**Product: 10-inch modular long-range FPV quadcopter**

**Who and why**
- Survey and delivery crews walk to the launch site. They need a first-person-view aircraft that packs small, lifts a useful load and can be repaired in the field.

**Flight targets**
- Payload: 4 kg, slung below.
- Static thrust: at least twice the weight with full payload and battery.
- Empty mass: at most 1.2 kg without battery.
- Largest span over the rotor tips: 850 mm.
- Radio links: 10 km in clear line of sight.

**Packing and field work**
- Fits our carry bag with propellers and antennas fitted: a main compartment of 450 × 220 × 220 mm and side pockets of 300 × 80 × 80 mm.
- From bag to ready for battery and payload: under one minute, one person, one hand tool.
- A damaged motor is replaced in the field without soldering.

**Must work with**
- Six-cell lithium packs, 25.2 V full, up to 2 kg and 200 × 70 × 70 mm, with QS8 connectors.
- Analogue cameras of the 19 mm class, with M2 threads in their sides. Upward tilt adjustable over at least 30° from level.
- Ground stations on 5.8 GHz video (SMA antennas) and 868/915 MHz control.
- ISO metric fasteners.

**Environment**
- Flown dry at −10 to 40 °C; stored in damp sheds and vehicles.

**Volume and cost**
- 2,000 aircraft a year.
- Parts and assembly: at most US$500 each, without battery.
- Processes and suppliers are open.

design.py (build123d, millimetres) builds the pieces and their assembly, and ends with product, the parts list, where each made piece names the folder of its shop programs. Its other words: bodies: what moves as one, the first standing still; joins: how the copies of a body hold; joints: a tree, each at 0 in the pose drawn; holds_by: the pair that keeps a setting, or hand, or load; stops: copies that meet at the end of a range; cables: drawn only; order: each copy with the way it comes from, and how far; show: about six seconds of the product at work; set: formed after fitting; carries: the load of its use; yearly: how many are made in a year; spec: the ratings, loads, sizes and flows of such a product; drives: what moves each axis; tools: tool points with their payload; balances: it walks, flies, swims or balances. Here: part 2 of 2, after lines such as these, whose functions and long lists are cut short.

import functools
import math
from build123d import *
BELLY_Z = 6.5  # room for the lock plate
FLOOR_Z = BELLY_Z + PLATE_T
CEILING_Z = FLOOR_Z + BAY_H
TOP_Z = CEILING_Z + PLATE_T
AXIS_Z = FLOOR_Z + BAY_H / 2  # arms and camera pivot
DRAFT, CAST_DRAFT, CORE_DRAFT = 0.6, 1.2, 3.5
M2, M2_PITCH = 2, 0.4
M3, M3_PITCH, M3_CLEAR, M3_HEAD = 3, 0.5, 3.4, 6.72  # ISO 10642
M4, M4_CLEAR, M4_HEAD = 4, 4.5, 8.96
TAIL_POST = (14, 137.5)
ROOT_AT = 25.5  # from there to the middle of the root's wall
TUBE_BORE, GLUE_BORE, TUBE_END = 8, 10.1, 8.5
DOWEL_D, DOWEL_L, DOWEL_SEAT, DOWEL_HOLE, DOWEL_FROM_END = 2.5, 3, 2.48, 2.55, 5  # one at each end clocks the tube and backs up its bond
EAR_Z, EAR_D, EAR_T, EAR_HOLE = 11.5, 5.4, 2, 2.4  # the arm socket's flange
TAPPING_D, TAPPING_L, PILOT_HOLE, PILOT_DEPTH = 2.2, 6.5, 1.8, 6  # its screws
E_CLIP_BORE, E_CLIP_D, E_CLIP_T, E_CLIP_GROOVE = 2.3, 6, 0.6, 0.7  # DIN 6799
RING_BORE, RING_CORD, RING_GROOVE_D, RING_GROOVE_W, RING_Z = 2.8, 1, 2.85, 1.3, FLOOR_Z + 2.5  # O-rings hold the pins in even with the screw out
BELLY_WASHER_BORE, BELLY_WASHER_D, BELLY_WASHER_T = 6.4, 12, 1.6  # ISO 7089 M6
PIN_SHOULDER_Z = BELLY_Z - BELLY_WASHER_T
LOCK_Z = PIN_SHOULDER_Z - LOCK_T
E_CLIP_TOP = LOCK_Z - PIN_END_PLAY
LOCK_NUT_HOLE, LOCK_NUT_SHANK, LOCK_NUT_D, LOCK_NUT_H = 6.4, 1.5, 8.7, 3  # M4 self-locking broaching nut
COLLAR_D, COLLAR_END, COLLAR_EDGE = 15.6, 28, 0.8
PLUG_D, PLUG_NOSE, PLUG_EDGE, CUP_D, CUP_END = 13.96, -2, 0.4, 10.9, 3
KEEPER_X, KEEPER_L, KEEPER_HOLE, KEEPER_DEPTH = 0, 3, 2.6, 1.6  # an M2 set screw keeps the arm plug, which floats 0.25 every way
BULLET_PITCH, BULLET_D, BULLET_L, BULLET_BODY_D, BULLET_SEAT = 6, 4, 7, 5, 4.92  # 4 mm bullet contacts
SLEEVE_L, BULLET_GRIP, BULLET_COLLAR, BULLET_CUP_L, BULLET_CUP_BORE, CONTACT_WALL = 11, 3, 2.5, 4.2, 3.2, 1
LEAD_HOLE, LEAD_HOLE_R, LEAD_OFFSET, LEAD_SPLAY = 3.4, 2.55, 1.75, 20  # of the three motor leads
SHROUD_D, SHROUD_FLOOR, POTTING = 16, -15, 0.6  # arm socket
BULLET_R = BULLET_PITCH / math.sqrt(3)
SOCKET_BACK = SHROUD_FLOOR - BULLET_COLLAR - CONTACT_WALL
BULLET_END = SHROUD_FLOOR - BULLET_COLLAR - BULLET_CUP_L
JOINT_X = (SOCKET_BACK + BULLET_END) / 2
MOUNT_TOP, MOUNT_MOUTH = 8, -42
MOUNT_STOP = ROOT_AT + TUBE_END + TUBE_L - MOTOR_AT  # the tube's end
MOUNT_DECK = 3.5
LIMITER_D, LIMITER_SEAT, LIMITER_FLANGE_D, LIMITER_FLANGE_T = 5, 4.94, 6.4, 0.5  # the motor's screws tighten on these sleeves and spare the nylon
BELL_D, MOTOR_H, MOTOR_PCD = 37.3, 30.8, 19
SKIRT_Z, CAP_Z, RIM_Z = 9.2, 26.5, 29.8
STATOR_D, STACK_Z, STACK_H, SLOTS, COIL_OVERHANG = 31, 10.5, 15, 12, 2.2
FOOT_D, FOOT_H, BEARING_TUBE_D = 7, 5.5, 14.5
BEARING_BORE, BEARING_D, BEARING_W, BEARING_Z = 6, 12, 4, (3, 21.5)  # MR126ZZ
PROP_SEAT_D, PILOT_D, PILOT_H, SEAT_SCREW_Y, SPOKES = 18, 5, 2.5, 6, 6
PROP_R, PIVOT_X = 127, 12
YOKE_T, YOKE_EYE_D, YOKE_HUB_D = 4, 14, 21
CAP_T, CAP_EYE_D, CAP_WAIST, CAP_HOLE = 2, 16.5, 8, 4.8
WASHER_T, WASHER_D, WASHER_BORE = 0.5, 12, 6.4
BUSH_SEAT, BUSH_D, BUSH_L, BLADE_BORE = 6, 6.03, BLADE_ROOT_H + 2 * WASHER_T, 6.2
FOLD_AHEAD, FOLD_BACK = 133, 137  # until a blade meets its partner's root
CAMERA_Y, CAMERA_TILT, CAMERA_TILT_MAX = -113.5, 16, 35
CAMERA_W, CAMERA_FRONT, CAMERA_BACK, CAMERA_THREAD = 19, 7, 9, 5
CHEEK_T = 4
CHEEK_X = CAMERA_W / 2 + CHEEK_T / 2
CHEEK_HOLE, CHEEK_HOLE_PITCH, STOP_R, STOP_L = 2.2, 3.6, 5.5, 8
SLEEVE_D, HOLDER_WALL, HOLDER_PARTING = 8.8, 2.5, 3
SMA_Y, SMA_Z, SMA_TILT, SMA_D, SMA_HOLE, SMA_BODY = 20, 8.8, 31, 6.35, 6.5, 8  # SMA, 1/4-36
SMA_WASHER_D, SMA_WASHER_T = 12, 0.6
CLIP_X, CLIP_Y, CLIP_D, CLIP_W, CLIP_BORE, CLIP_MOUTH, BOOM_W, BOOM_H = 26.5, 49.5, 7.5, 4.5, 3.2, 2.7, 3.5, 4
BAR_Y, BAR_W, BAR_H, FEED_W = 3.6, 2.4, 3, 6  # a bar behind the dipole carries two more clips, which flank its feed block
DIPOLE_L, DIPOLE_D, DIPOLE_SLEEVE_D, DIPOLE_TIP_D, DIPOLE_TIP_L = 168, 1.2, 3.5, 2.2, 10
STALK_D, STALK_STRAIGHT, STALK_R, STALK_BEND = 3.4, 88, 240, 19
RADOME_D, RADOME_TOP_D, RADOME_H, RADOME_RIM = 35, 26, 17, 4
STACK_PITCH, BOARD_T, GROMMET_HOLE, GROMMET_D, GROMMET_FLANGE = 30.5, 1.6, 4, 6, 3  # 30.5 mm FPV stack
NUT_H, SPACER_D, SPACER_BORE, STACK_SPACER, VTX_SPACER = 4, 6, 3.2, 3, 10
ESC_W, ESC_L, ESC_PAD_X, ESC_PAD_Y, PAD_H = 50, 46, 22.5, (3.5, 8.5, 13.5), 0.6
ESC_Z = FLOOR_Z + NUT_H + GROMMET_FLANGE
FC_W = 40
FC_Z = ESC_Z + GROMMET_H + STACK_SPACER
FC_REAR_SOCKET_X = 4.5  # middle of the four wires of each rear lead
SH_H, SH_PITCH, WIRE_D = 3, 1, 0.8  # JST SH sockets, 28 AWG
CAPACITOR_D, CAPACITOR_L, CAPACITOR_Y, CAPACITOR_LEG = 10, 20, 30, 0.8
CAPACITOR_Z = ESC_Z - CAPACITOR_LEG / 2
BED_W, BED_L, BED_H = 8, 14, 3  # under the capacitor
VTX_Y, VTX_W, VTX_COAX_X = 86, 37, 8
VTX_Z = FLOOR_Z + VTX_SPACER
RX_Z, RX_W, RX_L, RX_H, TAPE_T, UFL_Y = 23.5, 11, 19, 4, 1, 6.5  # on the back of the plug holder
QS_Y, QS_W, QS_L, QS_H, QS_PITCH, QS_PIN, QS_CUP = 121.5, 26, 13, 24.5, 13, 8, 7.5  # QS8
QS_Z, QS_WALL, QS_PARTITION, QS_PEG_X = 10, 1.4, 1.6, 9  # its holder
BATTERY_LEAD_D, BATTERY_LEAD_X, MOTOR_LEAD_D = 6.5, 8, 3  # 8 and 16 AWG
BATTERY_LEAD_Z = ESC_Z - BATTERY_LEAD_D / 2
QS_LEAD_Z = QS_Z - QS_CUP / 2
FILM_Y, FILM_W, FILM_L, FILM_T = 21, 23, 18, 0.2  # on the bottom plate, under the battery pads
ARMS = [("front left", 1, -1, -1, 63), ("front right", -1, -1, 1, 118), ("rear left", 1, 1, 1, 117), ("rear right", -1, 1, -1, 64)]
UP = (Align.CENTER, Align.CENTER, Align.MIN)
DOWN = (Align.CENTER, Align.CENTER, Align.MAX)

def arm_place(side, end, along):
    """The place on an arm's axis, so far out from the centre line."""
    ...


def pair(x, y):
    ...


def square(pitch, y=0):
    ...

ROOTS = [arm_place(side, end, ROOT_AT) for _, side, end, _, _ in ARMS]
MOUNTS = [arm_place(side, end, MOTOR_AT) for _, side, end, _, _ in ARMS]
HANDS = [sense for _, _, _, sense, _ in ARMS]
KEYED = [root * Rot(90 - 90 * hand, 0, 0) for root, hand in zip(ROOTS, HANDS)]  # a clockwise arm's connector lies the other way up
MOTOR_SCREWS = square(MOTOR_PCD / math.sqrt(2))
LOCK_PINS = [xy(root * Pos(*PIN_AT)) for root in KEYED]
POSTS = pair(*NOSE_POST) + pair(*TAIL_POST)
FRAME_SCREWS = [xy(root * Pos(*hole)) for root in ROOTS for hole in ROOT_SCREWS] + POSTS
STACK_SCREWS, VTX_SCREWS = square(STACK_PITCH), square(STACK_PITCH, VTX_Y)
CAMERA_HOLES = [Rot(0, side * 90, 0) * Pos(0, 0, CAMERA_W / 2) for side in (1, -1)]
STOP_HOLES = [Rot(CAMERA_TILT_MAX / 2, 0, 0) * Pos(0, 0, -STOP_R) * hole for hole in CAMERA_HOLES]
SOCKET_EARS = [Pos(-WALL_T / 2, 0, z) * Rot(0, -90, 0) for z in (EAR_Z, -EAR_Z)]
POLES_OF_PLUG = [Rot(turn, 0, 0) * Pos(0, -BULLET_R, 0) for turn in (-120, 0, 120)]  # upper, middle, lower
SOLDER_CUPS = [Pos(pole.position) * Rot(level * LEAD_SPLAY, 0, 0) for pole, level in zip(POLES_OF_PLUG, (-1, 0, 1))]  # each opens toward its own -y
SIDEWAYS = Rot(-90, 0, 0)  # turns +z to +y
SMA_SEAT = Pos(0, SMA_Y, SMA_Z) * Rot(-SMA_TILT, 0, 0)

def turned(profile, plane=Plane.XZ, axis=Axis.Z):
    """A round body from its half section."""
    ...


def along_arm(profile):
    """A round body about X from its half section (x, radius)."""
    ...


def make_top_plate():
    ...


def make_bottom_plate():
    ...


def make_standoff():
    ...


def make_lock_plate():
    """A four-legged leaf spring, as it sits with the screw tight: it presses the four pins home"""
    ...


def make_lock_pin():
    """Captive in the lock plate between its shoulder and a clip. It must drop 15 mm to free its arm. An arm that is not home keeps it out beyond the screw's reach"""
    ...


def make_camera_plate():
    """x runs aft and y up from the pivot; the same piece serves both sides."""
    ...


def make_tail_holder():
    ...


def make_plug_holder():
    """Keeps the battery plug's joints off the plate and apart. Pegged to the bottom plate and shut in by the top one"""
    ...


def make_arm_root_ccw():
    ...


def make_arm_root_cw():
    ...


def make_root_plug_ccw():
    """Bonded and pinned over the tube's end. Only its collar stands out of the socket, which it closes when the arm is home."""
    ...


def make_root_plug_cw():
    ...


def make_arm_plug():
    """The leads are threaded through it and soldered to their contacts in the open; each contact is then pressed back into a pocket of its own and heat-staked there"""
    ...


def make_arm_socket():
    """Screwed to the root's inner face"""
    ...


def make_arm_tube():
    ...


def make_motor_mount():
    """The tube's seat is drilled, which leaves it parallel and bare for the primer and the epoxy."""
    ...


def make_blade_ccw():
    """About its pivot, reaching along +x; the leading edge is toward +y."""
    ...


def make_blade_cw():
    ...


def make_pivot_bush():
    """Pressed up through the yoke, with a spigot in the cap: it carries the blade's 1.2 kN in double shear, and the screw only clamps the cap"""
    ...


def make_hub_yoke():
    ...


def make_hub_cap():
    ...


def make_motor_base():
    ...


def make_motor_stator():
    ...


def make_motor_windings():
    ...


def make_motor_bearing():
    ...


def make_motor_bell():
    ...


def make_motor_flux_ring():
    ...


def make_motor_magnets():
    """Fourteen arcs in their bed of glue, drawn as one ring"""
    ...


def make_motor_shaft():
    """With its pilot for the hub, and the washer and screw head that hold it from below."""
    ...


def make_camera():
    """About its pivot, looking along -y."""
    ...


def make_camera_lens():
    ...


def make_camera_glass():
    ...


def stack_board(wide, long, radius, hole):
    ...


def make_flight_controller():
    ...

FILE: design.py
def make_speed_controller():
    with BuildPart() as esc:
        add(stack_board(ESC_W, ESC_L, 4, GROMMET_HOLE))
        for z, align in ((BOARD_T, UP), (0, DOWN)):
            with Locations(*[(x, y, z) for x in (-16.5, -10, 10, 16.5) for y in (-6.5, 0, 6.5)]):
                Box(5.6, 5, 1, align=align)  # six MOSFETs a channel
        with Locations(*[(x, y, BOARD_T) for x, y in square(7)]):
            Box(5, 5, 0.9, align=UP)  # one controller a channel
        with Locations(*[(x, y, BOARD_T) for x in (-8, -4, 0, 4, 8) for y in (-13, 13, 18)]):
            Box(1.6, 3.2, 1.6, align=UP)  # ceramic capacitors
        with Locations(*[(i * ESC_PAD_X, j * y, BOARD_T) for i in (1, -1) for j in (1, -1) for y in ESC_PAD_Y]):
            Box(4, 3.6, PAD_H, align=UP)  # motor pads
        with Locations((0, -ESC_L / 2 + 2.2, BOARD_T)):
            Box(10, 4.4, SH_H, align=UP)  # eight-way socket
        with Locations((0, 12, 0)):
            Box(6.4, 3.2, 0.9, align=DOWN)  # current shunt
    return esc.part


def make_capacitor():
    """Lies along +y from its bung; its legs reach under the battery pads."""
    with BuildPart() as capacitor:
        with BuildSketch(Plane.XZ):
            Circle(CAPACITOR_D / 2)
        extrude(amount=-CAPACITOR_L)
        fillet(capacitor.edges().filter_by(GeomType.CIRCLE), 0.8)
        with BuildSketch(Plane.XZ):
            with Locations(*pair(2.5, 0)):
                Circle(CAPACITOR_LEG / 2)
        extrude(amount=CAPACITOR_Y - ESC_L / 2 + 4)
    return capacitor.part


def make_capacitor_bed():
    """A bead of silicone on the bottom plate takes the can's weight off its legs."""
    with BuildPart() as bed:
        Box(BED_W, BED_L, BED_H, align=UP)
        with Locations((0, 0, CAPACITOR_Z - FLOOR_Z)):
            Cylinder(CAPACITOR_D / 2, BED_L, rotation=(90, 0, 0), mode=Mode.SUBTRACT)
    return bed.part


def make_film():
    with BuildPart() as film:
        Box(FILM_W, FILM_L, FILM_T, align=UP)
    return film.part


def make_arm_plug_contact():
    """Female, about its own axis, with its solder cup toward +x."""
    back, outer, bore, cup = PLUG_NOSE - CONTACT_WALL, BULLET_BODY_D / 2, BULLET_D / 2, BULLET_CUP_BORE / 2 + 0.3
    mouth = back - SLEEVE_L
    return along_arm([(mouth + BULLET_L, 0), (back - 3, 0), (back - 3, cup), (back, cup), (back, outer), (mouth, outer), (mouth, bore + 0.25), (mouth + 0.25, bore), (mouth + BULLET_L, bore)])


def make_arm_socket_pin():
    """Male, about its own axis; its solder cup opens toward -y."""
    pin, collar, tip, neck = BULLET_D / 2, BULLET_BODY_D / 2, SHROUD_FLOOR + BULLET_L, SHROUD_FLOOR - BULLET_COLLAR
    with BuildPart() as contact:
        add(along_arm([(BULLET_END, 0), (tip, 0), (tip, pin - 0.8), (tip - 1, pin), (SHROUD_FLOOR, pin), (SHROUD_FLOOR, collar), (neck, collar), (neck, pin), (BULLET_END, pin)]))
        with BuildSketch(Plane.XZ):
            with Locations((JOINT_X, 0)):
                Circle(BULLET_CUP_BORE / 2 - 0.4)
        extrude(amount=BULLET_D, mode=Mode.SUBTRACT)
    return contact.part


def make_socket_potting():
    """Covers the three joints behind an arm socket."""
    pin = make_arm_socket_pin()
    with BuildPart() as potting:
        with BuildSketch(Plane.YZ.offset(SOCKET_BACK)):
            RegularPolygon(BULLET_R, 3, rotation=180)
            offset(amount=BULLET_D / 2 + POTTING)
        extrude(amount=BULLET_END - POTTING - SOCKET_BACK)
        with Locations(*SOLDER_CUPS):
            add(pin, mode=Mode.SUBTRACT)
        with Locations(*[cup * Pos(JOINT_X, 0, 0) * SIDEWAYS for cup in SOLDER_CUPS]):
            Cylinder(MOTOR_LEAD_D / 2, SHROUD_D, align=DOWN, mode=Mode.SUBTRACT)  # the leads
    return potting.part


def make_battery_plug():
    """QS8 male, mouth upward; its solder cups hang below z = 0 and open toward -y."""
    with BuildPart() as plug:
        with BuildSketch() as shell:
            RectangleRounded(QS_W, QS_L, 1)
            with Locations((-QS_W / 2, QS_L / 2), (-QS_W / 2, -QS_L / 2)):
                Rectangle(4, 4, rotation=45, mode=Mode.SUBTRACT)  # keys the polarity
        extrude(amount=QS_H)
        with BuildSketch(Plane.XY.offset(QS_H)):
            offset(shell.sketch, -0.9)
        extrude(amount=-16, mode=Mode.SUBTRACT)
        with Locations(*[(x, 0, -QS_CUP) for x, _ in pair(QS_PITCH / 2, 0)]):
            Cylinder(QS_PIN / 2, QS_CUP + QS_H - 2, align=UP)
        with BuildSketch(Plane.XZ):
            with Locations(*pair(QS_PITCH / 2, QS_LEAD_Z - QS_Z)):
                Circle(BATTERY_LEAD_D / 2)
        extrude(amount=QS_PIN, mode=Mode.SUBTRACT)
    return plug.part


def make_transmitter():
    with BuildPart() as vtx:
        add(stack_board(VTX_W, VTX_W, 3, SPACER_BORE))
        with Locations((0, -VTX_W / 2 + 2.2, BOARD_T)):
            Box(6, 4.4, SH_H, align=UP)  # four-way socket
        with Locations((VTX_COAX_X, VTX_W / 2 - 2.2, BOARD_T)):
            Box(3.5, 4.4, SH_H, align=UP)  # MMCX socket
    return vtx.part


def make_transmitter_sink():
    with BuildPart() as sink:
        with Locations((0, 0, BOARD_T)):
            Box(VTX_W - 1, 22, 10, align=UP)
        with Locations((0, 0, BOARD_T + 3)):
            with GridLocations(3.5, 1, 10, 1):
                Box(2.4, 22, 7, align=UP, mode=Mode.SUBTRACT)
    return sink.part


def make_receiver():
    """In its shrink sleeve, lying on z = 0."""
    with BuildPart() as receiver:
        Box(RX_W, RX_L, RX_H, align=UP)
        fillet(receiver.edges().filter_by(Axis.Y), 1)
        with Locations((2.5, -UFL_Y, RX_H)):
            Cylinder(1, 1.2, align=UP)  # U.FL socket
    return receiver.part


def make_receiver_tape():
    with BuildPart() as tape:
        Box(RX_W - 2, RX_L, TAPE_T, align=DOWN)
    return tape.part


def make_antenna_socket():
    """Right-angle SMA bulkhead socket; z = 0 is the outer face of the panel."""
    with BuildPart() as socket:
        with Locations((0, 0, -HOLDER_WALL)):
            Box(SMA_BODY, SMA_BODY, 6, align=DOWN)
            Cylinder(SMA_D / 2, HOLDER_WALL + 8, align=UP)
        with BuildSketch(Plane.XZ):
            with Locations((0, -6.5)):
                Circle(1.5)
        extrude(amount=6)
    return socket.part


def make_antenna_nut():
    with BuildPart() as nut:
        with BuildSketch():
            RegularPolygon(4, 6, major_radius=False)
            Circle(SMA_D / 2, mode=Mode.SUBTRACT)
        extrude(amount=2)
    return nut.part


def make_video_antenna():
    """SMA plug, semi-rigid stalk and radome; z = 0 is the outer face of the panel."""
    rim, top = RADOME_D / 2, RADOME_TOP_D / 2
    radome = turned([(0, -8), (2, -8), (4, -1.5), (rim - 3, 0), (rim, 1), (rim, RADOME_RIM), (rim - 1.5, RADOME_RIM + 0.5), (top + 0.8, RADOME_H - 2), (top - 1.5, RADOME_H), (0, RADOME_H)])
    with BuildPart() as antenna:
        with BuildLine(Plane.YZ) as stalk:
            straight = Line((0, 11), (0, STALK_STRAIGHT))
            JernArc(straight @ 1, straight % 1, STALK_R, STALK_BEND)
        with BuildSketch(Plane.XY.offset(11)):
            Circle(STALK_D / 2)
        sweep(path=stalk.line)
        with BuildSketch(Plane.XY.offset(3)):
            RegularPolygon(4, 6, major_radius=False)
        extrude(amount=8)
        Cylinder(SMA_D / 2, 8, align=UP, mode=Mode.SUBTRACT)
        with Locations((0, 0, 11)):
            Cylinder(2.6, 20, align=UP)  # crimp and sleeve
        with Locations(Pos(0, -STALK_R, STALK_STRAIGHT) * Rot(STALK_BEND, 0, 0) * Pos(0, STALK_R, 0)):
            add(radome)
    return antenna.part


def make_receiver_antenna():
    """A dipole along x, fed from -y."""
    with BuildPart() as dipole:
        Cylinder(DIPOLE_D / 2, DIPOLE_L, rotation=(0, 90, 0))
        Cylinder(DIPOLE_SLEEVE_D / 2, 2 * CLIP_X + CLIP_W + 2, rotation=(0, 90, 0))
        with Locations(*pair((DIPOLE_L - DIPOLE_TIP_L) / 2, 0)):
            Cylinder(DIPOLE_TIP_D / 2, DIPOLE_TIP_L, rotation=(0, 90, 0))
        with Locations((0, -1.5)):
            Box(FEED_W, 7, 4)
    return dipole.part


# ---------------------------------------------------------------- Standard parts

def hex_socket(across, top, depth):
    with BuildPart() as socket:
        with BuildSketch(Plane.XY.offset(top)):
            RegularPolygon(across / 2, 6, major_radius=False)
        extrude(amount=-depth)
    return socket.part


def make_countersunk_screw(d, length):
    """ISO 10642."""
    head = 1.12 * d
    with BuildPart() as screw:
        add(turned([(0, -length), (0.4 * d, -length), (d / 2, 0.1 * d - length), (d / 2, d / 2 - head), (head, 0), (0, 0)]))
        add(hex_socket({3: 2, 4: 2.5}[d], 0, 0.4 * d), mode=Mode.SUBTRACT)
    return screw.part


def make_cap_screw(d, length):
    """ISO 4762."""
    head, key = {2: (1.9, 1.5), 3: (2.75, 2.5)}[d]
    with BuildPart() as screw:
        add(turned([(0, -length), (0.4 * d, -length), (d / 2, 0.1 * d - length), (d / 2, 0), (head, 0), (head, 0.9 * d), (head - 0.1 * d, d), (0, d)]))
        add(hex_socket(key, d, 0.55 * d), mode=Mode.SUBTRACT)
    return screw.part


def make_button_screw(length):
    """ISO 7380 M3."""
    with BuildPart() as screw:
        with BuildSketch(Plane.XZ):
            with BuildLine():
                Polyline((1.3, 1.65), (0, 1.65), (0, -length), (1.2, -length), (M3 / 2, 0.3 - length), (M3 / 2, 0), (2.85, 0), (2.85, 0.3))
                RadiusArc((1.3, 1.65), (2.85, 0.3), 3.5)
            make_face()
        revolve(axis=Axis.Z)
        add(hex_socket(2, 1.65, 1.1), mode=Mode.SUBTRACT)
    return screw.part


def make_set_screw(length):
    """ISO 4026 M2."""
    with BuildPart() as screw:
        Cylinder(M2 / 2, length, align=DOWN)
        chamfer(screw.edges().filter_by(GeomType.CIRCLE), 0.2)
        add(hex_socket(0.9, 0, 1.5), mode=Mode.SUBTRACT)
    return screw.part


def make_lock_nut():
    """ISO 10511 M3."""
    with BuildPart() as nut:
        with BuildSketch():
            RegularPolygon(2.75, 6, major_radius=False)
        extrude(amount=2.4)
        Cylinder(2.6, NUT_H, align=UP)
        chamfer(nut.edges().group_by(Axis.Z)[-1], 0.4)
        Hole(M3 / 2)
    return nut.part


def make_press_nut():
    """Its shank's knurl, 6.8 across, cuts into the plate; drawn plain"""
    shank = LOCK_NUT_HOLE / 2 + 0.02
    return turned([(M4 / 2, -LOCK_NUT_SHANK), (shank, -LOCK_NUT_SHANK), (shank, 0), (LOCK_NUT_D / 2, 0), (LOCK_NUT_D / 2, LOCK_NUT_H), (M4 / 2, LOCK_NUT_H)])


def make_e_clip():
    """DIN 6799, open toward +x."""
    with BuildPart() as clip:
        with BuildSketch():
            Circle(E_CLIP_D / 2)
            Circle(E_CLIP_BORE / 2, mode=Mode.SUBTRACT)
            Rectangle(E_CLIP_D, 1.94, align=(Align.MIN, Align.CENTER), mode=Mode.SUBTRACT)
        extrude(amount=E_CLIP_T)
    return clip.part


def make_o_ring():
    with BuildPart() as ring:
        Torus((RING_BORE + RING_CORD) / 2, RING_CORD / 2)
    return ring.part


def make_dowel():
    """ISO 2338."""
    with BuildPart() as dowel:
        Cylinder(DOWEL_D / 2, DOWEL_L, align=UP)
        chamfer(dowel.edges().filter_by(GeomType.CIRCLE), 0.25)
    return dowel.part


def make_limiter():
    """z = 0 is the face of its flange that meets the mount."""
    bore, body, flange = SPACER_BORE / 2, LIMITER_D / 2, LIMITER_FLANGE_D / 2
    return turned([(bore, -LIMITER_FLANGE_T), (flange, -LIMITER_FLANGE_T), (flange, 0), (body, 0), (body, MOUNT_DECK - 0.2), (body - 0.2, MOUNT_DECK), (bore, MOUNT_DECK)])


def make_tapping_screw():
    shank = TAPPING_D / 2
    with BuildPart() as screw:
        add(turned([(0, -TAPPING_L), (0.2, -TAPPING_L), (shank, 1.8 - TAPPING_L), (shank, 0), (2.1, 0), (2.1, 1.1), (1.4, 1.8), (0, 1.8)]))
        with BuildSketch(Plane.XY.offset(1.8)):
            for angle in (0, 90):
                Rectangle(2, 0.5, rotation=angle)
        extrude(amount=-1, mode=Mode.SUBTRACT)
    return screw.part


def make_ring(bore, outside, height):
    """Washers and spacers."""
    with BuildPart() as ring:
        Cylinder(outside / 2, height, align=UP)
        Hole(bore / 2)
    return ring.part


def make_grommet():
    """z = 0 is the underside of the board that it carries."""
    bore, neck, flange, top = M3 / 2, GROMMET_HOLE / 2, GROMMET_D / 2, BOARD_T + GROMMET_FLANGE
    return turned([(bore, -GROMMET_FLANGE), (flange, -GROMMET_FLANGE), (flange, 0), (neck, 0), (neck, BOARD_T), (flange, BOARD_T), (flange, top), (bore, top)])


# ---------------------------------------------------------------- Places

FLIP = Rot(180, 0, 0)
MOTORS = [mount * Pos(0, 0, MOUNT_TOP) for mount in MOUNTS]
ROTORS = [Pos(motor.position) * Rot(0, 0, arm[4]) for motor, arm in zip(MOTORS, ARMS)]
HUBS = [rotor * Pos(0, 0, MOTOR_H) for rotor in ROTORS]
PIVOTS = [hub * Rot(0, 0, turn) * Pos(PIVOT_X, 0, YOKE_T) for hub in HUBS for turn in (0, 180)]
BLADES = [pivot * Pos(0, 0, BUSH_L / 2) for pivot in PIVOTS]
SENSES = [arm[3] for arm in ARMS for _ in range(2)]
CAMERA = Pos(0, CAMERA_Y, AXIS_Z) * Rot(-CAMERA_TILT, 0, 0)
HOLDER = Pos(0, TAIL_POST[1], FLOOR_Z)
SMA = HOLDER * SMA_SEAT
DIPOLE = HOLDER * Pos(0, CLIP_Y, HOLDER_PARTING)
PLUG_HOLDER = Pos(0, QS_Y, FLOOR_Z)
RECEIVER = PLUG_HOLDER * Pos(0, QS_L / 2 + QS_WALL, 0) * Rot(-DRAFT, 0, 0) * Pos(0, TAPE_T, RX_Z) * SIDEWAYS
TUBES = [root * Pos(TUBE_END, 0, 0) for root in ROOTS]
DOWELS = [place * Pos(0, 0, TUBE_BORE / 2 - 0.05) for root, mount in zip(KEYED, MOUNTS)
          for place in (root * Pos(TUBE_END + DOWEL_FROM_END, 0, 0) * SIDEWAYS, mount * Pos(MOUNT_STOP - DOWEL_FROM_END, 0, 0) * FLIP)]
LIMITERS = [motor * Pos(x, y, -MOUNT_DECK) for motor in MOTORS for x, y in MOTOR_SCREWS]

if __name__ == "__main__":
    standoff, camera_plate, arm_tube, motor_mount, dowel, limiter = make_standoff(), make_camera_plate(), make_arm_tube(), make_motor_mount(), make_dowel(), make_limiter()
    arm_root_ccw, arm_root_cw, root_plug_ccw, root_plug_cw = make_arm_root_ccw(), make_arm_root_cw(), make_root_plug_ccw(), make_root_plug_cw()
    blade_ccw, blade_cw, hub_yoke, hub_cap = make_blade_ccw(), make_blade_cw(), make_hub_yoke(), make_hub_cap()
    base, stator, windings, bearing = make_motor_base(), make_motor_stator(), make_motor_windings(), make_motor_bearing()
    bell, flux_ring, magnets, shaft = make_motor_bell(), make_motor_flux_ring(), make_motor_magnets(), make_motor_shaft()
    arm_plug, plug_contact, arm_socket, socket_pin, potting = make_arm_plug(), make_arm_plug_contact(), make_arm_socket(), make_arm_socket_pin(), make_socket_potting()
    grommet, lock_nut, lock_pin, e_clip, o_ring = make_grommet(), make_lock_nut(), make_lock_pin(), make_e_clip(), make_o_ring()
    short_screw, vtx_screw, cap_screw, camera_screw = make_countersunk_screw(M3, 8), make_countersunk_screw(M3, 20), make_cap_screw(M3, 8), make_cap_screw(M2, 8)
    stop_screw, keeper, socket_screw, stack_screw = make_set_screw(STOP_L), make_set_screw(KEEPER_L), make_tapping_screw(), make_button_screw(30)
    stack_spacer, vtx_spacer = make_ring(SPACER_BORE, SPACER_D, STACK_SPACER), make_ring(SPACER_BORE, SPACER_D, VTX_SPACER)
    bush, washer, cap_washer = make_pivot_bush(), make_ring(WASHER_BORE, WASHER_D, WASHER_T), make_ring(SPACER_BORE, 7, WASHER_T)

    assembly = Compound(children=[
        Pos(0, 0, BELLY_Z) * make_bottom_plate(),  # Bottom plate-1
        Pos(0, 0, CEILING_Z) * make_top_plate(),  # Top plate-1
        *[Pos(x, y, FLOOR_Z) * standoff for x, y in POSTS],  # Standoff
        *[root * arm_root_cw for root, hand in zip(ROOTS, HANDS) if hand < 0],  # Arm root CW
        *[root * arm_root_ccw for root, hand in zip(ROOTS, HANDS) if hand > 0],  # Arm root CCW
        *[root * arm_socket for root in KEYED],  # Arm socket
        *[root * cup * socket_pin for root in KEYED for cup in SOLDER_CUPS],  # Arm socket pin
        *[root * potting for root in KEYED],  # Socket potting
        *[root * ear * Pos(0, 0, EAR_T) * socket_screw for root in ROOTS for ear in SOCKET_EARS],  # Socket screw
        *[Pos(x, y, BELLY_Z) * FLIP * short_screw for x, y in FRAME_SCREWS],  # Bottom screw
        *[Pos(x, y, TOP_Z) * short_screw for x, y in FRAME_SCREWS],  # Top screw
        Pos(0, 0, LOCK_Z) * make_lock_plate(),  # Lock plate-1
        *[Pos(x, y, 0) * lock_pin for x, y in LOCK_PINS],  # Lock pin
        *[Pos(x, y, E_CLIP_TOP - E_CLIP_T) * e_clip for x, y in LOCK_PINS],  # Pin clip
        *[Pos(x, y, RING_Z) * o_ring for x, y in LOCK_PINS],  # Pin ring
        Pos(0, 0, FLOOR_Z) * make_press_nut(),  # Press nut-1
        Pos(0, 0, PIN_SHOULDER_Z) * make_ring(BELLY_WASHER_BORE, BELLY_WASHER_D, BELLY_WASHER_T),  # Belly washer-1
        Pos(0, 0, LOCK_Z) * FLIP * make_countersunk_screw(M4, 12),  # Lock screw-1
        *[root * root_plug_cw for root, hand in zip(ROOTS, HANDS) if hand < 0],  # Root plug CW
        *[root * root_plug_ccw for root, hand in zip(ROOTS, HANDS) if hand > 0],  # Root plug CCW
        *[root * arm_plug for root in KEYED],  # Arm plug
        *[root * pole * plug_contact for root in KEYED for pole in POLES_OF_PLUG],  # Arm plug contact
        *[root * Pos(KEEPER_X, PLUG_D / 2 - 0.1, 0) * SIDEWAYS * keeper for root in KEYED],  # Plug screw
        *[tube * arm_tube for tube in TUBES],  # Arm tube
        *[place * dowel for place in DOWELS],  # Tube dowel
        *[mount * motor_mount for mount in MOUNTS],  # Motor mount
        *[place * limiter for place in LIMITERS],  # Screw sleeve
        *[place * Pos(0, 0, -LIMITER_FLANGE_T) * FLIP * cap_screw for place in LIMITERS],  # Motor screw
        *[motor * base for motor in MOTORS],  # Motor base
        *[motor * stator for motor in MOTORS],  # Motor stator
        *[motor * windings for motor in MOTORS],  # Motor windings
        *[motor * Pos(0, 0, z) * bearing for motor in MOTORS for z in BEARING_Z],  # Motor bearing
        *[rotor * bell for rotor in ROTORS],  # Motor bell
        *[rotor * flux_ring for rotor in ROTORS],  # Motor flux ring
        *[rotor * magnets for rotor in ROTORS],  # Motor magnets
        *[rotor * shaft for rotor in ROTORS],  # Motor shaft
        *[hub * hub_yoke for hub in HUBS],  # Hub yoke
        *[hub * Pos(0, side * SEAT_SCREW_Y, YOKE_T) * short_screw for hub in HUBS for side in (1, -1)],  # Yoke screw
        *[pivot * Pos(0, 0, -YOKE_T) * bush for pivot in PIVOTS],  # Pivot bush
        *[pivot * washer for pivot in PIVOTS],  # Slip washer
        *[place * blade_cw for place, sense in zip(BLADES, SENSES) if sense < 0],  # Blade CW
        *[place * blade_ccw for place, sense in zip(BLADES, SENSES) if sense > 0],  # Blade CCW
        *[pivot * Pos(0, 0, BUSH_L - WASHER_T) * washer for pivot in PIVOTS],  # Wave washer
        *[hub * Pos(0, 0, YOKE_T + BUSH_L) * hub_cap for hub in HUBS],  # Hub cap
        *[pivot * Pos(0, 0, BUSH_L + CAP_T) * cap_washer for pivot in PIVOTS],  # Pivot washer
        *[pivot * Pos(0, 0, BUSH_L + CAP_T + WASHER_T) * cap_screw for pivot in PIVOTS],  # Pivot screw
        *[Pos(side * CHEEK_X, CAMERA_Y, AXIS_Z) * Plane.YZ.location * camera_plate for side in (1, -1)],  # Camera plate
        CAMERA * make_camera(),  # Camera-1

        CAMERA * make_camera_lens(),  # Camera lens-1
        CAMERA * make_camera_glass(),  # Camera glass-1
        *[CAMERA * hole * Pos(0, 0, CHEEK_T) * camera_screw for hole in CAMERA_HOLES],  # Camera screw
        *[CAMERA * hole * Pos(0, 0, STOP_L - CAMERA_THREAD + 0.6) * stop_screw for hole in STOP_HOLES],  # Stop screw
        *[Pos(x, y, BELLY_Z) * FLIP * stack_screw for x, y in STACK_SCREWS],  # Stack screw
        *[Pos(x, y, z) * lock_nut for z in (FLOOR_Z, FC_Z + BOARD_T + GROMMET_FLANGE) for x, y in STACK_SCREWS],  # Stack nut
        *[Pos(x, y, z) * grommet for z in (ESC_Z, FC_Z) for x, y in STACK_SCREWS],  # Grommet
        *[Pos(x, y, ESC_Z + BOARD_T + GROMMET_FLANGE) * stack_spacer for x, y in STACK_SCREWS],  # Stack spacer
        Pos(0, 0, ESC_Z) * make_speed_controller(),  # Speed controller-1
        Pos(0, CAPACITOR_Y, CAPACITOR_Z) * make_capacitor(),  # Capacitor-1
        Pos(0, CAPACITOR_Y + CAPACITOR_L / 2, FLOOR_Z) * make_capacitor_bed(),  # Capacitor bed-1
        Pos(0, 0, FC_Z) * make_flight_controller(),  # Flight controller-1
        Pos(0, FILM_Y, FLOOR_Z) * make_film(),  # Insulating film-1
        PLUG_HOLDER * make_plug_holder(),  # Plug holder-1
        PLUG_HOLDER * Pos(0, 0, QS_Z) * make_battery_plug(),  # Battery plug-1
        *[Pos(x, y, BELLY_Z) * FLIP * vtx_screw for x, y in VTX_SCREWS],  # Transmitter screw
        *[Pos(x, y, FLOOR_Z) * vtx_spacer for x, y in VTX_SCREWS],  # Transmitter spacer
        Pos(0, VTX_Y, VTX_Z) * make_transmitter(),  # Transmitter-1
        Pos(0, VTX_Y, VTX_Z) * make_transmitter_sink(),  # Transmitter sink-1
        *[Pos(x, y, VTX_Z + BOARD_T) * lock_nut for x, y in VTX_SCREWS],  # Transmitter nut
        RECEIVER * make_receiver(),  # Receiver-1
        RECEIVER * make_receiver_tape(),  # Receiver tape-1
        HOLDER * make_tail_holder(),  # Tail holder-1
        SMA * make_antenna_socket(),  # Antenna socket-1
        SMA * make_ring(SMA_HOLE, SMA_WASHER_D, SMA_WASHER_T),  # Antenna washer-1
        SMA * Pos(0, 0, SMA_WASHER_T) * make_antenna_nut(),  # Antenna nut-1
        SMA * make_video_antenna(),  # Video antenna-1
        DIPOLE * make_receiver_antenna(),  # Receiver antenna-1
    ])


# ---------------------------------------------------------------- Product

def copies(name, first, last):
    return [f"{name}-{k}" for k in range(first, last + 1)]


def own(name, arm, each=1):
    """The copies of a piece that belong to one arm."""
    return copies(name, arm * each + 1, (arm + 1) * each)


def of_arms(name):
    return copies(name, 1, len(ARMS))


def handed(name, arm):
    """An arm's copy of a piece that is made in two hands."""
    return f"{name} {'CCW' if HANDS[arm] > 0 else 'CW'}-{HANDS[:arm + 1].count(HANDS[arm])}"


def point(place, x=0, y=0, z=0):
    return list((place * Pos(x, y, z)).position)


def heading(place, x, y, z):
    return list((place * Pos(x, y, z)).position - place.position)


def thread(d, pitch, start, end, male=False):
    return {"male": male, "d": d, "pitch": pitch, "from": list(start), "to": list(end)}


def put(names, way, travel):
    return {"put": names, "from": list(way), "travel": travel}


def cable(d, finish, *stations):
    """stations: (point, direction) on the frame."""
    return {"d": d, "finish": finish, "through": [["frame", list(at), list(way)] for at, way in stations]}


def loom(colours, *stations):
    """Wires side by side, one for each way of a JST SH plug. stations: (point, direction), then the way across the wires if it is not x, then the body if it is not the frame."""
    def station(aside, at, along, across=(1, 0, 0), body="frame"):
        return [body, list(Vector(at) + Vector(across) * aside), list(along)]

    for way, colour in enumerate(colours):
        yield {"d": WIRE_D, "finish": f"{colour} silicone", "through": [station((way - (len(colours) - 1) / 2) * SH_PITCH, *entry) for entry in stations]}


def motor_leads(arm):
    """From under the windings, down through the mount and along the tube into the cups of the arm plug's contacts."""
    mount, root, inward = MOUNTS[arm], KEYED[arm], heading(ROOTS[arm], -1, 0, 0)
    drop, bend = -11.5, 3 * MOTOR_LEAD_D
    for pole in POLES_OF_PLUG:
        radial = pole.position.normalized()
        _, y, z = point(Rot(90 - 90 * HANDS[arm] + 30, 0, 0), *(radial * LEAD_OFFSET))  # a slight twist lays them side by side under the motor
        yield cable(MOTOR_LEAD_D, "black silicone", (point(mount, drop, 2 * y, MOUNT_TOP + STACK_Z - COIL_OVERHANG), BELOW), (point(mount, drop, 2 * y, z + bend), BELOW),
                    (point(mount, drop - bend, y, z), inward), (point(mount, MOUNT_MOUTH, y, z), inward),
                    *((point(root * Pos(x, 0, 0), *(radial * off)), inward) for x, off in ((COLLAR_END, LEAD_OFFSET), (CUP_END + 2, LEAD_HOLE_R - 0.1), (PLUG_NOSE - CONTACT_WALL, LEAD_HOLE_R))))


def socket_leads(side, end):
    """From the cups of an arm socket, round the stack's corner, down onto the speed controller's pads."""
    root, pad = arm_place(1, 1, ROOT_AT), ESC_Z + BOARD_T + PAD_H
    for cup, level, pad_y in zip(SOLDER_CUPS, (1, 0, -1), ESC_PAD_Y):
        joint, z = root * cup * Pos(JOINT_X, 0, 0), AXIS_Z + 5 * level
        stations = [(point(joint), heading(joint, 0, -1, 0)), (point(root, JOINT_X, -SHROUD_D / 2, 5.5 * level), heading(root, 0, -1, 0)), ((16.5, 22.2, z - 0.6), (0.94, -0.3, -0.15)),
                    ((ESC_PAD_X, pad_y, pad + 0.6), (0.1 - 0.1 * level, -0.6 + 0.25 * level, -0.65 - 0.3 * level))]
        if level >= 0:
            stations.insert(3, ((ESC_PAD_X, 14, z - 2.8 - level), (0.1, -0.85, -0.5)))
        yield cable(MOTOR_LEAD_D, "black silicone", *(((side * p[0], end * p[1], p[2]), (side * w[0], end * w[1], w[2])) for p, w in stations))


def root_steps(arm):
    inward, outward = heading(ROOTS[arm], -1, 0, 0), heading(ROOTS[arm], 1, 0, 0)
    return [{"group": f"socket {arm + 1}", "steps": [{"put": own("Arm socket", arm)}, put(own("Arm socket pin", arm, 3), outward, 20), {"put": own("Socket potting", arm), "in_place": "poured"}]},
            {"group": f"root {arm + 1}", "steps": [{"put": [handed("Arm root", arm)]}, put([f"@socket {arm + 1}"], inward, 10), put(own("Socket screw", arm, 2), inward, 20)]},
            put([f"@root {arm + 1}"], ABOVE, 45)]


def arm_steps(arm):
    inward, outward, flank = heading(ROOTS[arm], -1, 0, 0), heading(ROOTS[arm], 1, 0, 0), heading(KEYED[arm], 0, 1, 0)
    root_dowel, mount_dowel = own("Tube dowel", arm, 2)
    return [{"put": own("Arm tube", arm)}, put([handed("Root plug", arm)], inward, 25), put([root_dowel], flank, 5), put(own("Motor mount", arm), outward, 30), put([mount_dowel], BELOW, 5),
            put(own("Screw sleeve", arm, 4), BELOW, 15),
            put([name for part in STATOR_PARTS + ROTOR_PARTS for name in own(part, arm)] + own("Motor bearing", arm, 2), ABOVE, 20), put(own("Motor screw", arm, 4), BELOW, 25),
            put(own("Arm plug", arm), inward, 10), put(own("Plug screw", arm), flank, 5), put(own("Arm plug contact", arm, 3), inward, 15),
            put([f"@yoke {arm + 1}"], ABOVE, 10), put(own("Yoke screw", arm, 2), ABOVE, 15), put(own("Slip washer", arm, 2), ABOVE, 15),
            put(BLADE_NAMES[2 * arm:2 * arm + 2], ABOVE, 20), put(own("Wave washer", arm, 2), ABOVE, 10), put(own("Hub cap", arm), ABOVE, 10),
            put(own("Pivot washer", arm, 2), ABOVE, 10), put(own("Pivot screw", arm, 2), ABOVE, 20)]


def arm_joins(arm):
    root_plug = handed("Root plug", arm)
    tube, mount, plug, socket, potting, yoke = (own(name, arm)[0] for name in ("Arm tube", "Motor mount", "Arm plug", "Arm socket", "Socket potting", "Hub yoke"))
    pressed = [*zip(own("Tube dowel", arm, 2), (root_plug, mount)), *((copy, seat) for name, each, seat in (
        ("Screw sleeve", 4, mount), ("Arm plug contact", 3, plug), ("Arm socket pin", 3, socket), ("Pivot bush", 2, yoke)) for copy in own(name, arm, each))]
    return [[root_plug, tube, "glue"], [mount, tube, "glue"], [potting, socket, "glue"], *([copy, seat, "press"] for copy, seat in pressed),
            *([plug, contact, "stake"] for contact in own("Arm plug contact", arm, 3))]


ABOVE, BELOW, AFT, AHEAD = (0, 0, 1), (0, 0, -1), (0, 1, 0), (0, -1, 0)
STATOR_PARTS = ["Motor base", "Motor stator", "Motor windings"]
ROTOR_PARTS = ["Motor bell", "Motor flux ring", "Motor magnets", "Motor shaft"]
BLADE_NAMES = [f"Blade {'CCW' if sense > 0 else 'CW'}-{SENSES[:k + 1].count(sense)}" for k, sense in enumerate(SENSES)]
BLADE_BODIES = [f"{arm[0]} blade {k}" for arm in ARMS for k in (1, 2)]
MOTOR = "brushless outrunner motor 3115, 900 KV, 25.2 V, 72 A peak, 5 mm pilot and 2 x M3 seat"
FPV_CAMERA = "FPV camera 19 mm, analogue, 5 V 0.6 W"
TRANSMITTER = "video transmitter 5.8 GHz 2.5 W, 7 to 36 V, with heat sink"
MOULDED = {"material": "PA6-GF30", "finish": "#2c2c2e plastic"}
INSULATOR = {"material": "PA6", "finish": "black plastic"}
LAMINATE = {"material": "phenolic laminate", "finish": "#3c3c3e plastic"}
BLACK_STEEL = "blackened steel"
THRUST, PAYLOAD_KG, BATTERY_KG, TOP_RPM = 42, 4, 2, 16450
FULL_THROTTLE = 25  # newtons on each kilogram carried
SOCKET_Z = FC_Z + BOARD_T + SH_H / 2
OVER_SOCKETS = AXIS_Z + 11  # where the signal leads run

product = {
    "name": "10-inch modular long-range FPV quadcopter",
    "yearly": 2000,
    "pieces": {
        "Bottom plate": {"folder": "bottom_plate", **LAMINATE},
        "Top plate": {"folder": "top_plate", **LAMINATE},
        "Standoff": {"folder": "standoff", "material": "aluminium 6061-T6", "finish": "aluminium"},
        **{f"Arm root {hand}": {"folder": f"arm_root_{hand.lower()}", "material": "aluminium A380", "finish": "#2c2c2e paint"} for hand in ("CW", "CCW")},
        "Lock plate": {"folder": "lock_plate", "material": "aluminium 7075-T6", "finish": "black anodised"},
        "Lock pin": {"folder": "lock_pin", "material": "alloy steel 42CrMo4", "finish": "nickel"},
        **{f"Root plug {hand}": {"folder": f"root_plug_{hand.lower()}", "material": "aluminium 6061-T6", "finish": "black anodised",
                                 "threads": [thread(M2, M2_PITCH, (KEEPER_X, side * PLUG_D / 2, 0), (KEEPER_X, side * CUP_D / 2, 0))]} for hand, side in (("CW", -1), ("CCW", 1))},
        "Arm plug": {"folder": "arm_plug", **INSULATOR, "set": True},
        "Arm socket": {"folder": "arm_socket", **INSULATOR},
        "Plug holder": {"folder": "plug_holder", **INSULATOR},
        "Pivot bush": {"folder": "pivot_bush", "material": "aluminium 7075-T6", "finish": "dark grey anodised"},
        "Motor mount": {"folder": "motor_mount", **MOULDED},
        "Hub yoke": {"folder": "hub_yoke", "material": "aluminium 6061-T6", "finish": "black anodised"},
        "Hub cap": {"folder": "hub_cap", "material": "aluminium 6061-T6", "finish": "grey anodised"},
        "Blade CW": {"folder": "blade_cw", "material": "PA6-GF30", "finish": "#454547 plastic"},
        "Blade CCW": {"folder": "blade_ccw", "material": "PA6-GF30", "finish": "#454547 plastic"},
        "Camera plate": {"folder": "camera_plate", **MOULDED},
        "Tail holder": {"folder": "tail_holder", "material": "TPU", "finish": "#2c2c2e plastic"},
        "Flight controller": {"folder": "flight_controller", "material": "FR4", "finish": "black plastic"},
        "Arm tube": {"bought": "roll-wrapped carbon fibre tube 10 x 8 x 171, ground, 3K twill, cross-drilled at both ends", "material": "carbon fibre", "finish": "#38383a plastic", "grams": 7.3},
        "Motor base": {"bought": MOTOR, "material": "aluminium 7075", "finish": "black anodised", "grams": 10, "threads": [thread(M3, M3_PITCH, (x, y, 0), (x, y, FOOT_H)) for x, y in MOTOR_SCREWS]},
        "Motor stator": {"bought": MOTOR, "material": "silicon steel", "finish": "dark grey paint", "grams": 32},
        "Motor windings": {"bought": MOTOR, "material": "copper", "finish": "copper", "grams": 24},
        "Motor bearing": {"bought": MOTOR, "material": "bearing steel", "finish": "steel", "grams": 1.7},
        "Motor bell": {"bought": MOTOR, "material": "aluminium 7075", "finish": "#3a3a3c paint", "grams": 7,
                       "threads": [thread(M3, M3_PITCH, (0, y, MOTOR_H), (0, y, CAP_Z - 0.5)) for y in (SEAT_SCREW_Y, -SEAT_SCREW_Y)]},
        "Motor flux ring": {"bought": MOTOR, "material": "steel", "finish": "#303032 paint", "grams": 14},
        "Motor magnets": {"bought": MOTOR, "material": "neodymium N52H", "finish": "nickel", "grams": 15},
        "Motor shaft": {"bought": MOTOR, "material": "stainless steel 420", "finish": "steel", "grams": 6.6},
        "Camera": {"bought": FPV_CAMERA, "material": "ABS", "finish": "#2c2c2e plastic", "grams": 5,
                   "threads": [thread(M2, M2_PITCH, point(hole), point(hole, z=-CAMERA_THREAD)) for hole in CAMERA_HOLES + STOP_HOLES]},
        "Camera lens": {"bought": FPV_CAMERA, "material": "aluminium", "finish": "black anodised", "grams": 3},
        "Camera glass": {"bought": FPV_CAMERA, "material": "glass", "finish": "#48285f plastic", "grams": 0.6},
        "Speed controller": {"bought": "four-channel brushless speed controller, 25.2 V, 4 x 80 A, DShot, 30.5 mm", "material": "FR4", "finish": "#20242c plastic", "grams": 26},
        "Capacitor": {"bought": "electrolytic capacitor 1000 uF 35 V, low ESR, 10 x 20", "material": "aluminium", "finish": "black plastic", "grams": 3},
        "Battery plug": {"bought": "QS8 anti-spark battery connector, male, 8 mm, 150 A, 300 A peak", "material": "PA6", "finish": "black plastic", "grams": 20},
        "Arm plug contact": {"bought": "4 mm gold bullet connector, female, 40 A, 80 A peak", "material": "brass", "finish": "gold", "grams": 0.8},
        "Arm socket pin": {"bought": "4 mm gold bullet connector, male, slit, 40 A, 80 A peak", "material": "brass", "finish": "gold", "grams": 1.5},
        "Transmitter": {"bought": TRANSMITTER, "material": "FR4", "finish": "black plastic", "grams": 8},
        "Transmitter sink": {"bought": TRANSMITTER, "material": "aluminium", "finish": "black anodised", "grams": 11},
        "Receiver": {"bought": "radio receiver 868/915 MHz, serial, 5 V 0.5 W", "material": "FR4", "finish": "black plastic", "grams": 1.5},
        "Antenna socket": {"bought": "SMA bulkhead connector, right angle, on an MMCX pigtail", "material": "brass", "finish": "gold", "grams": 4,
                           "threads": [thread(SMA_D, 0.706, (0, 0, -HOLDER_WALL), (0, 0, 8), male=True)]},
        "Antenna nut": {"bought": "SMA panel nut 1/4-36", "material": "brass", "finish": "gold", "grams": 0.4, "threads": [thread(SMA_D, 0.706, (0, 0, 0), (0, 0, 2))]},
        "Antenna washer": {"bought": "plain washer 6.5 x 12 x 0.6", "material": "brass", "finish": "gold", "grams": 0.4},
        "Video antenna": {"bought": "5.8 GHz circularly polarised antenna, 190 mm, SMA", "material": "ABS", "finish": "#38383a plastic", "grams": 16,
                          "threads": [thread(SMA_D, 0.706, (0, 0, 3), (0, 0, 8))]},
        "Receiver antenna": {"bought": "868/915 MHz T dipole antenna, U.FL", "material": "PVC", "finish": "black plastic", "grams": 3},
        "Bottom screw": {"bought": "ISO10642 M3x8 with thread lock", "finish": BLACK_STEEL},
        "Top screw": {"bought": "ISO10642 M3x8 with thread lock", "finish": BLACK_STEEL},
        "Stack screw": {"bought": "ISO7380 M3x30", "finish": BLACK_STEEL},
        "Transmitter screw": {"bought": "ISO10642 M3x20", "finish": BLACK_STEEL},
        "Yoke screw": {"bought": "ISO10642 M3x8 with thread lock", "finish": BLACK_STEEL},
        "Lock screw": {"bought": "ISO10642 M4x12", "finish": BLACK_STEEL},
        "Belly washer": {"bought": "ISO7089 M6", "finish": "stainless steel"},
        "Motor screw": {"bought": "ISO4762 M3x8 with thread lock", "finish": BLACK_STEEL},
        "Pivot screw": {"bought": "ISO4762 M3x8 with thread lock", "finish": "zinc steel"},
        "Pivot washer": {"bought": "ISO7089 M3"},
        "Camera screw": {"bought": "ISO4762 M2x8 with nylon patch", "finish": BLACK_STEEL},
        "Stop screw": {"bought": "ISO4026 M2x8 with nylon patch", "finish": BLACK_STEEL},
        "Plug screw": {"bought": "ISO4026 M2x3 with thread lock", "finish": BLACK_STEEL},
        "Socket screw": {"bought": "TAPPING 2.2x6.5", "finish": BLACK_STEEL},
        "Tube dowel": {"bought": "ISO2338 2.5x3", "finish": "stainless steel"},
        "Screw sleeve": {"bought": "flanged compression limiter M3, 5 x 3.5", "material": "aluminium", "finish": "plain aluminium", "grams": 0.14},
        "Pin ring": {"bought": "ORING 2.8x1"},
        "Stack nut": {"bought": "ISO10511 M3"},
        "Transmitter nut": {"bought": "ISO10511 M3"},
        "Press nut": {"bought": "self-locking broaching nut M4 for laminates, all-metal, knurled shank, hole 6.4", "material": "steel", "finish": "zinc steel", "grams": 1.3,
                      "threads": [thread(M4, 0.7, (0, 0, -LOCK_NUT_SHANK), (0, 0, LOCK_NUT_H))]},
        "Pin clip": {"bought": "DIN6799 2.3"},
        "Wave washer": {"bought": "wave spring 6.4 x 12 x 0.15, free height 1.2, 30 N/mm", "material": "spring steel", "finish": "steel", "grams": 0.1},  # drawn as the flat ring that it fills
        "Slip washer": {"bought": "ptfe washer M6, 6.4 x 12 x 0.5", "material": "PTFE", "finish": "white plastic", "grams": 0.09},
        "Stack spacer": {"bought": "round spacer M3 x 3, bore 3.2, outside 6, nylon", "material": "PA6", "finish": "black plastic", "grams": 0.07},
        "Transmitter spacer": {"bought": "round spacer M3 x 10, bore 3.2, outside 6, nylon", "material": "PA6", "finish": "black plastic", "grams": 0.23},
        "Capacitor bed": {"bought": "neutral-cure silicone adhesive", "material": "silicone", "finish": "black rubber", "grams": 0.3},
        "Socket potting": {"bought": "neutral-cure silicone adhesive", "material": "silicone", "finish": "black rubber", "grams": 0.25},
        "Insulating film": {"bought": "self-adhesive polyester insulating film, 0.2 thick", "material": "PET", "finish": "black plastic", "grams": 0.1},
        "Receiver tape": {"bought": "double-sided acrylic foam tape, 1 thick", "material": "foam", "finish": "dark grey rubber", "grams": 0.15},
        "Grommet": {"bought": "silicone damping grommet M3 for a 4 mm hole", "material": "silicone", "finish": "grey rubber", "grams": 0.15},
    },
    "bodies": {
        "frame": [],
        "camera": ["Camera-1", "Camera lens-1", "Camera glass-1", *copies("Camera screw", 1, 2), *copies("Stop screw", 1, 2)],
        **{f"{arm[0]} rotor": [name for part in ROTOR_PARTS + ["Hub yoke", "Hub cap"] for name in own(part, k)]
           + [name for part in ("Yoke screw", "Pivot bush", "Slip washer", "Wave washer", "Pivot washer", "Pivot screw") for name in own(part, k, 2)] for k, arm in enumerate(ARMS)},
        **{body: [name] for body, name in zip(BLADE_BODIES, BLADE_NAMES)},
    },
    "joins": [
        *[join for k in range(len(ARMS)) for join in arm_joins(k)],
        ["Battery plug-1", "Plug holder-1", "glue"],
        ["Insulating film-1", "Bottom plate-1", "glue"],
        ["Press nut-1", "Bottom plate-1", "press"],
        ["Belly washer-1", "Bottom plate-1", "glue"],  # elastic polyurethane adhesive keeps it there while the lock is out
        ["Capacitor-1", "Speed controller-1", "solder"],
        ["Capacitor bed-1", "Bottom plate-1", "glue"],
        ["Capacitor bed-1", "Capacitor-1", "glue"],
        ["Receiver tape-1", "Plug holder-1", "glue"],
        ["Receiver tape-1", "Receiver-1", "glue"],
        ["Receiver antenna-1", "Tail holder-1", "snap"],
    ],
    "joints": [
        *[{"name": f"{arm[0]} rotor", "type": "hinge", "on": "frame", "moves": f"{arm[0]} rotor", "at": point(rotor), "axis": [0, 0, arm[3]]} for arm, rotor in zip(ARMS, ROTORS)],
        *[{"name": body, "type": "hinge", "on": f"{ARMS[k // 2][0]} rotor", "moves": body, "at": point(BLADES[k]), "axis": [0, 0, SENSES[k]], "range": [-FOLD_BACK, FOLD_AHEAD],
           "holds_by": [f"Wave washer-{k + 1}", BLADE_NAMES[k]]} for k, body in enumerate(BLADE_BODIES)],
        {"name": "camera tilt", "type": "hinge", "on": "frame", "moves": "camera", "at": point(CAMERA), "axis": [-1, 0, 0], "range": [-CAMERA_TILT, CAMERA_TILT_MAX - CAMERA_TILT],
         "holds_by": ["Camera screw-1", "Camera plate-1"]},
    ],
    "stops": [{"joint": "camera tilt", "at": at, "between": ["Stop screw-1", "Camera plate-1"]} for at in (-CAMERA_TILT, CAMERA_TILT_MAX - CAMERA_TILT)],
    # Direct drives: 0.0106 N m an ampere at 900 KV, 34 A steady and 72 A peak.
    "drives": [{"joint": f"{arm[0]} rotor", "by": [f"Motor stator-{k + 1}", f"Motor magnets-{k + 1}"], "rated": 0.36, "peak": 0.75, "speed": TOP_RPM * 6, "brake": False} for k, arm in enumerate(ARMS)],
    "tools": [{"on": "Bottom plate-1", "at": [0, 0, 0], "payload_kg": PAYLOAD_KG}],  # on two straps through the plate's windows, 171 apart
    "balances": True,
    # Battery rail: six lithium cells, 25.2 V full, strapped on by the pilot. 65 A in a loaded hover, 136 A with all motors at their steady rating, 288 A in a burst of
    # full throttle; the plug bears 150 A and 300 A. As is usual for its kind it has no main fuse; the controller watches the pack's volts and amperes.
    #   Battery plug (the isolator) -> two 8 AWG leads -> speed controller and capacitor.
    #   Each 80 A channel -> three 16 AWG leads -> three 4 mm contacts, 40 A and 80 A peak -> three 16 AWG leads in the tube -> motor. No brakes or encoders: it senses back-EMF.
    #   Speed controller -> eight-way lead (battery, ground, current, telemetry, four throttles) -> flight controller J1 -> 1.5 A fuse.
    #   Flight controller J3 -> four-way lead (battery 0.5 A, ground, video, control) -> transmitter -> coax -> antenna socket.
    # 5 V rail, 2 A, from the flight controller's converter: J2 -> three-way lead -> camera, 0.12 A; J4 -> four wires -> receiver, 0.1 A -> coax -> dipole.
    #   The receiver's plug has five ways, one empty, so that it cannot enter J3.
    # 3.3 V rail, 0.6 A, from its regulator: processor, inertial sensor, barometer and overlay chip, all on the board. A TVS array guards the data lines of its USB socket, J5.
    # Stop: by the flight software, which is not part of this design, the radio's arming switch or loss of signal ends the throttle signals; the battery plug cuts all power.
    "cables": [
        *[lead for arm in range(len(ARMS)) for lead in motor_leads(arm)],
        *[lead for _, side, end, _, _ in ARMS for lead in socket_leads(side, end)],
        *[cable(BATTERY_LEAD_D, finish, ((side * BATTERY_LEAD_X, ESC_L / 2 - 4, BATTERY_LEAD_Z), AFT), ((side * BATTERY_LEAD_X, 50, BATTERY_LEAD_Z), AFT),
                ((side * QS_PITCH / 2, 74, FLOOR_Z + QS_LEAD_Z), AFT), ((side * QS_PITCH / 2, QS_Y, FLOOR_Z + QS_LEAD_Z), AFT)) for side, finish in ((1, "red silicone"), (-1, "black silicone"))],
        *loom(["red", "black", "yellow", "green", *["white"] * 4], ((0, -ESC_L / 2, ESC_Z + BOARD_T + SH_H / 2), AHEAD), ((0, -ESC_L / 2 - 5, (ESC_Z + BOARD_T + FC_Z) / 2), ABOVE),
              ((0, -FC_W / 2, FC_Z - SH_H / 2), AFT)),
        *loom(["red", "black", "yellow"], ((0, -FC_W / 2, SOCKET_Z), AHEAD), ((0, -35, OVER_SOCKETS), AHEAD), ((0, -48, OVER_SOCKETS), AHEAD), ((-7, -80, FLOOR_Z + 22), AHEAD),
              (point(CAMERA, 0, CAMERA_BACK + 1.5), heading(CAMERA, 0, -1, 0), (1, 0, 0), "camera")),
        *loom(["red", "black", "yellow", "green"], ((-FC_REAR_SOCKET_X, FC_W / 2, SOCKET_Z), AFT), ((-3, 33, OVER_SOCKETS), AFT), ((-2, 44, OVER_SOCKETS), AFT),
              ((0, VTX_Y - VTX_W / 2, VTX_Z + BOARD_T + SH_H / 2), AFT)),
        *loom(["white", "green", "black", "red"], ((FC_REAR_SOCKET_X, FC_W / 2, SOCKET_Z), AFT), ((4, 33, OVER_SOCKETS), AFT), ((4, 60, OVER_SOCKETS), AFT),
              ((-16.5, 108, OVER_SOCKETS), AFT, ABOVE), ((-16.5, 127.5, OVER_SOCKETS), AFT, ABOVE), ((-12.5, 131.6, OVER_SOCKETS), (1, 0, 0), ABOVE),
              (point(RECEIVER, -RX_W / 2, FLOOR_Z + RX_Z - OVER_SOCKETS, RX_H / 2), (1, 0, 0), ABOVE)),
        cable(1.8, "black plastic", ((VTX_COAX_X, VTX_Y + VTX_W / 2, VTX_Z + BOARD_T + SH_H / 2), AFT), ((12.3, 110.6, FLOOR_Z + 13), (0.95, 0.3, 0)), ((17, 117, FLOOR_Z + 12.5), AFT),
              ((17, 126, FLOOR_Z + 11), AFT), ((11.3, 131.6, FLOOR_Z + 10.5), (-1, 0, 0)), ((8.6, 131.6, FLOOR_Z + 10.5), (-1, 0, 0)), ((3, 137.2, FLOOR_Z + 10), AFT),
              (point(SMA, 0, -6, -6.5), heading(SMA, 0, 1, 0))),
        cable(1.1, "black plastic", (point(RECEIVER, 2.5, -UFL_Y, RX_H + 1.2), AFT), ((8, 160, FLOOR_Z + 17), (0, 0.8, -0.6)), (point(DIPOLE, 0, -5), AFT)),
    ],
    "order": [  # the battery plug's leads are soldered on the bench; the others are soldered or plugged as each board goes in
        {"put": ["Bottom plate-1"]},
        put(["Press nut-1", "Insulating film-1"], ABOVE, 10),
        put(copies("Stack screw", 1, 4) + copies("Transmitter screw", 1, 4) + ["Belly washer-1"], BELOW, 35),
        put(copies("Stack nut", 1, 4) + copies("Transmitter spacer", 1, 4), ABOVE, 35),
        {"group": "power board", "steps": [{"put": ["Speed controller-1"]}, put(copies("Grommet", 1, 4), ABOVE, 10), put(["Capacitor-1"], BELOW, 15)]},
        put(["Capacitor bed-1"], ABOVE, 10),  # laid as a wet bead
        put(["@power board"], ABOVE, 35),
        {"group": "battery lead", "steps": [{"put": ["Plug holder-1"]}, put(["Battery plug-1"], ABOVE, 40), put(["Receiver tape-1"], AFT, 10), put(["Receiver-1"], AFT, 10)]},
        put(["@battery lead"], ABOVE, 45),
        *[step for k in range(len(ARMS)) for step in root_steps(k)],
        put(copies("Standoff", 1, 4), ABOVE, 45),
        put(copies("Bottom screw", 1, len(FRAME_SCREWS)), BELOW, 15),
        put(copies("Stack spacer", 1, 4), ABOVE, 30),
        {"group": "control board", "steps": [{"put": ["Flight controller-1"]}, put(copies("Grommet", 5, 8), ABOVE, 10)]},
        put(["@control board"], ABOVE, 30),
        put(["Transmitter-1", "Transmitter sink-1"], ABOVE, 35),
        put(copies("Stack nut", 5, 8) + copies("Transmitter nut", 1, 4), ABOVE, 30),
        {"group": "tail", "steps": [{"put": ["Tail holder-1"]}, put(["Antenna socket-1"], heading(SMA, 0, 0, -1), 25),
                                    put(["Antenna washer-1"], heading(SMA, 0, 0, 1), 15), put(["Antenna nut-1"], heading(SMA, 0, 0, 1), 15)]},
        put(["@tail"], ABOVE, 45),
        put(["Receiver antenna-1"], ABOVE, 15),
        {"group": "nose", "steps": [{"put": ["Camera-1", "Camera lens-1", "Camera glass-1"]}, put(["Camera plate-1"], (1, 0, 0), 10), put(["Camera screw-1", "Stop screw-1"], (1, 0, 0), 15),
                                    put(["Camera plate-2"], (-1, 0, 0), 10), put(["Camera screw-2", "Stop screw-2"], (-1, 0, 0), 15)]},
        put(["@nose"], ABOVE, 45),
        put(["Top plate-1"], ABOVE, 20),
        put(copies("Top screw", 1, len(FRAME_SCREWS)), ABOVE, 15),
        put(["Video antenna-1"], heading(SMA, 0, 0, 1), 15),
        *[{"group": f"yoke {k + 1}", "steps": [{"put": own("Hub yoke", k)}, put(own("Pivot bush", k, 2), BELOW, 20)]} for k in range(len(ARMS))],
        *[{"group": f"{arm[0]} arm", "steps": arm_steps(k)} for k, arm in enumerate(ARMS)],
        {"group": "lock", "steps": [{"put": ["Lock plate-1"]}, put(of_arms("Lock pin"), ABOVE, 10), put(of_arms("Pin clip"), (-1, 0, 0), 8), put(of_arms("Pin ring"), ABOVE, 35)]},
        # The pilot's assembly: four arms, the lock plate and one screw.
        *[put([f"@{arm[0]} arm"], heading(ROOTS[k], 1, 0, 0), 50) for k, arm in enumerate(ARMS)],
        put(["@lock"], BELOW, 40),
        put(["Lock screw-1"], BELOW, 15),
    ],
    "show": [
        {"move": {"camera tilt": -CAMERA_TILT, **{body: 90 * (-1) ** k for k, body in enumerate(BLADE_BODIES)}}, "seconds": 1},
        {"move": {"camera tilt": CAMERA_TILT_MAX - CAMERA_TILT, **{body: 0 for body in BLADE_BODIES}}, "seconds": 1},
        {"move": {f"{arm[0]} rotor": 360 for arm in ARMS}, "seconds": 1, "steady": True},
        {"move": {"camera tilt": 0, **{f"{arm[0]} rotor": 2880 for arm in ARMS}}, "seconds": 3, "steady": True},
    ],
    "carries": [{"on": ["Bottom plate-1"], "newtons": PAYLOAD_KG * FULL_THROTTLE}, {"on": ["Top plate-1"], "newtons": BATTERY_KG * FULL_THROTTLE}],
    "spec": {
        "grams": 950,
        "volts": 25.2,
        "loads": [{"on": mount, "newtons": THRUST, "way": list(ABOVE), "at": point(motor)} for mount, motor in zip(of_arms("Motor mount"), MOTORS)],
    },
}
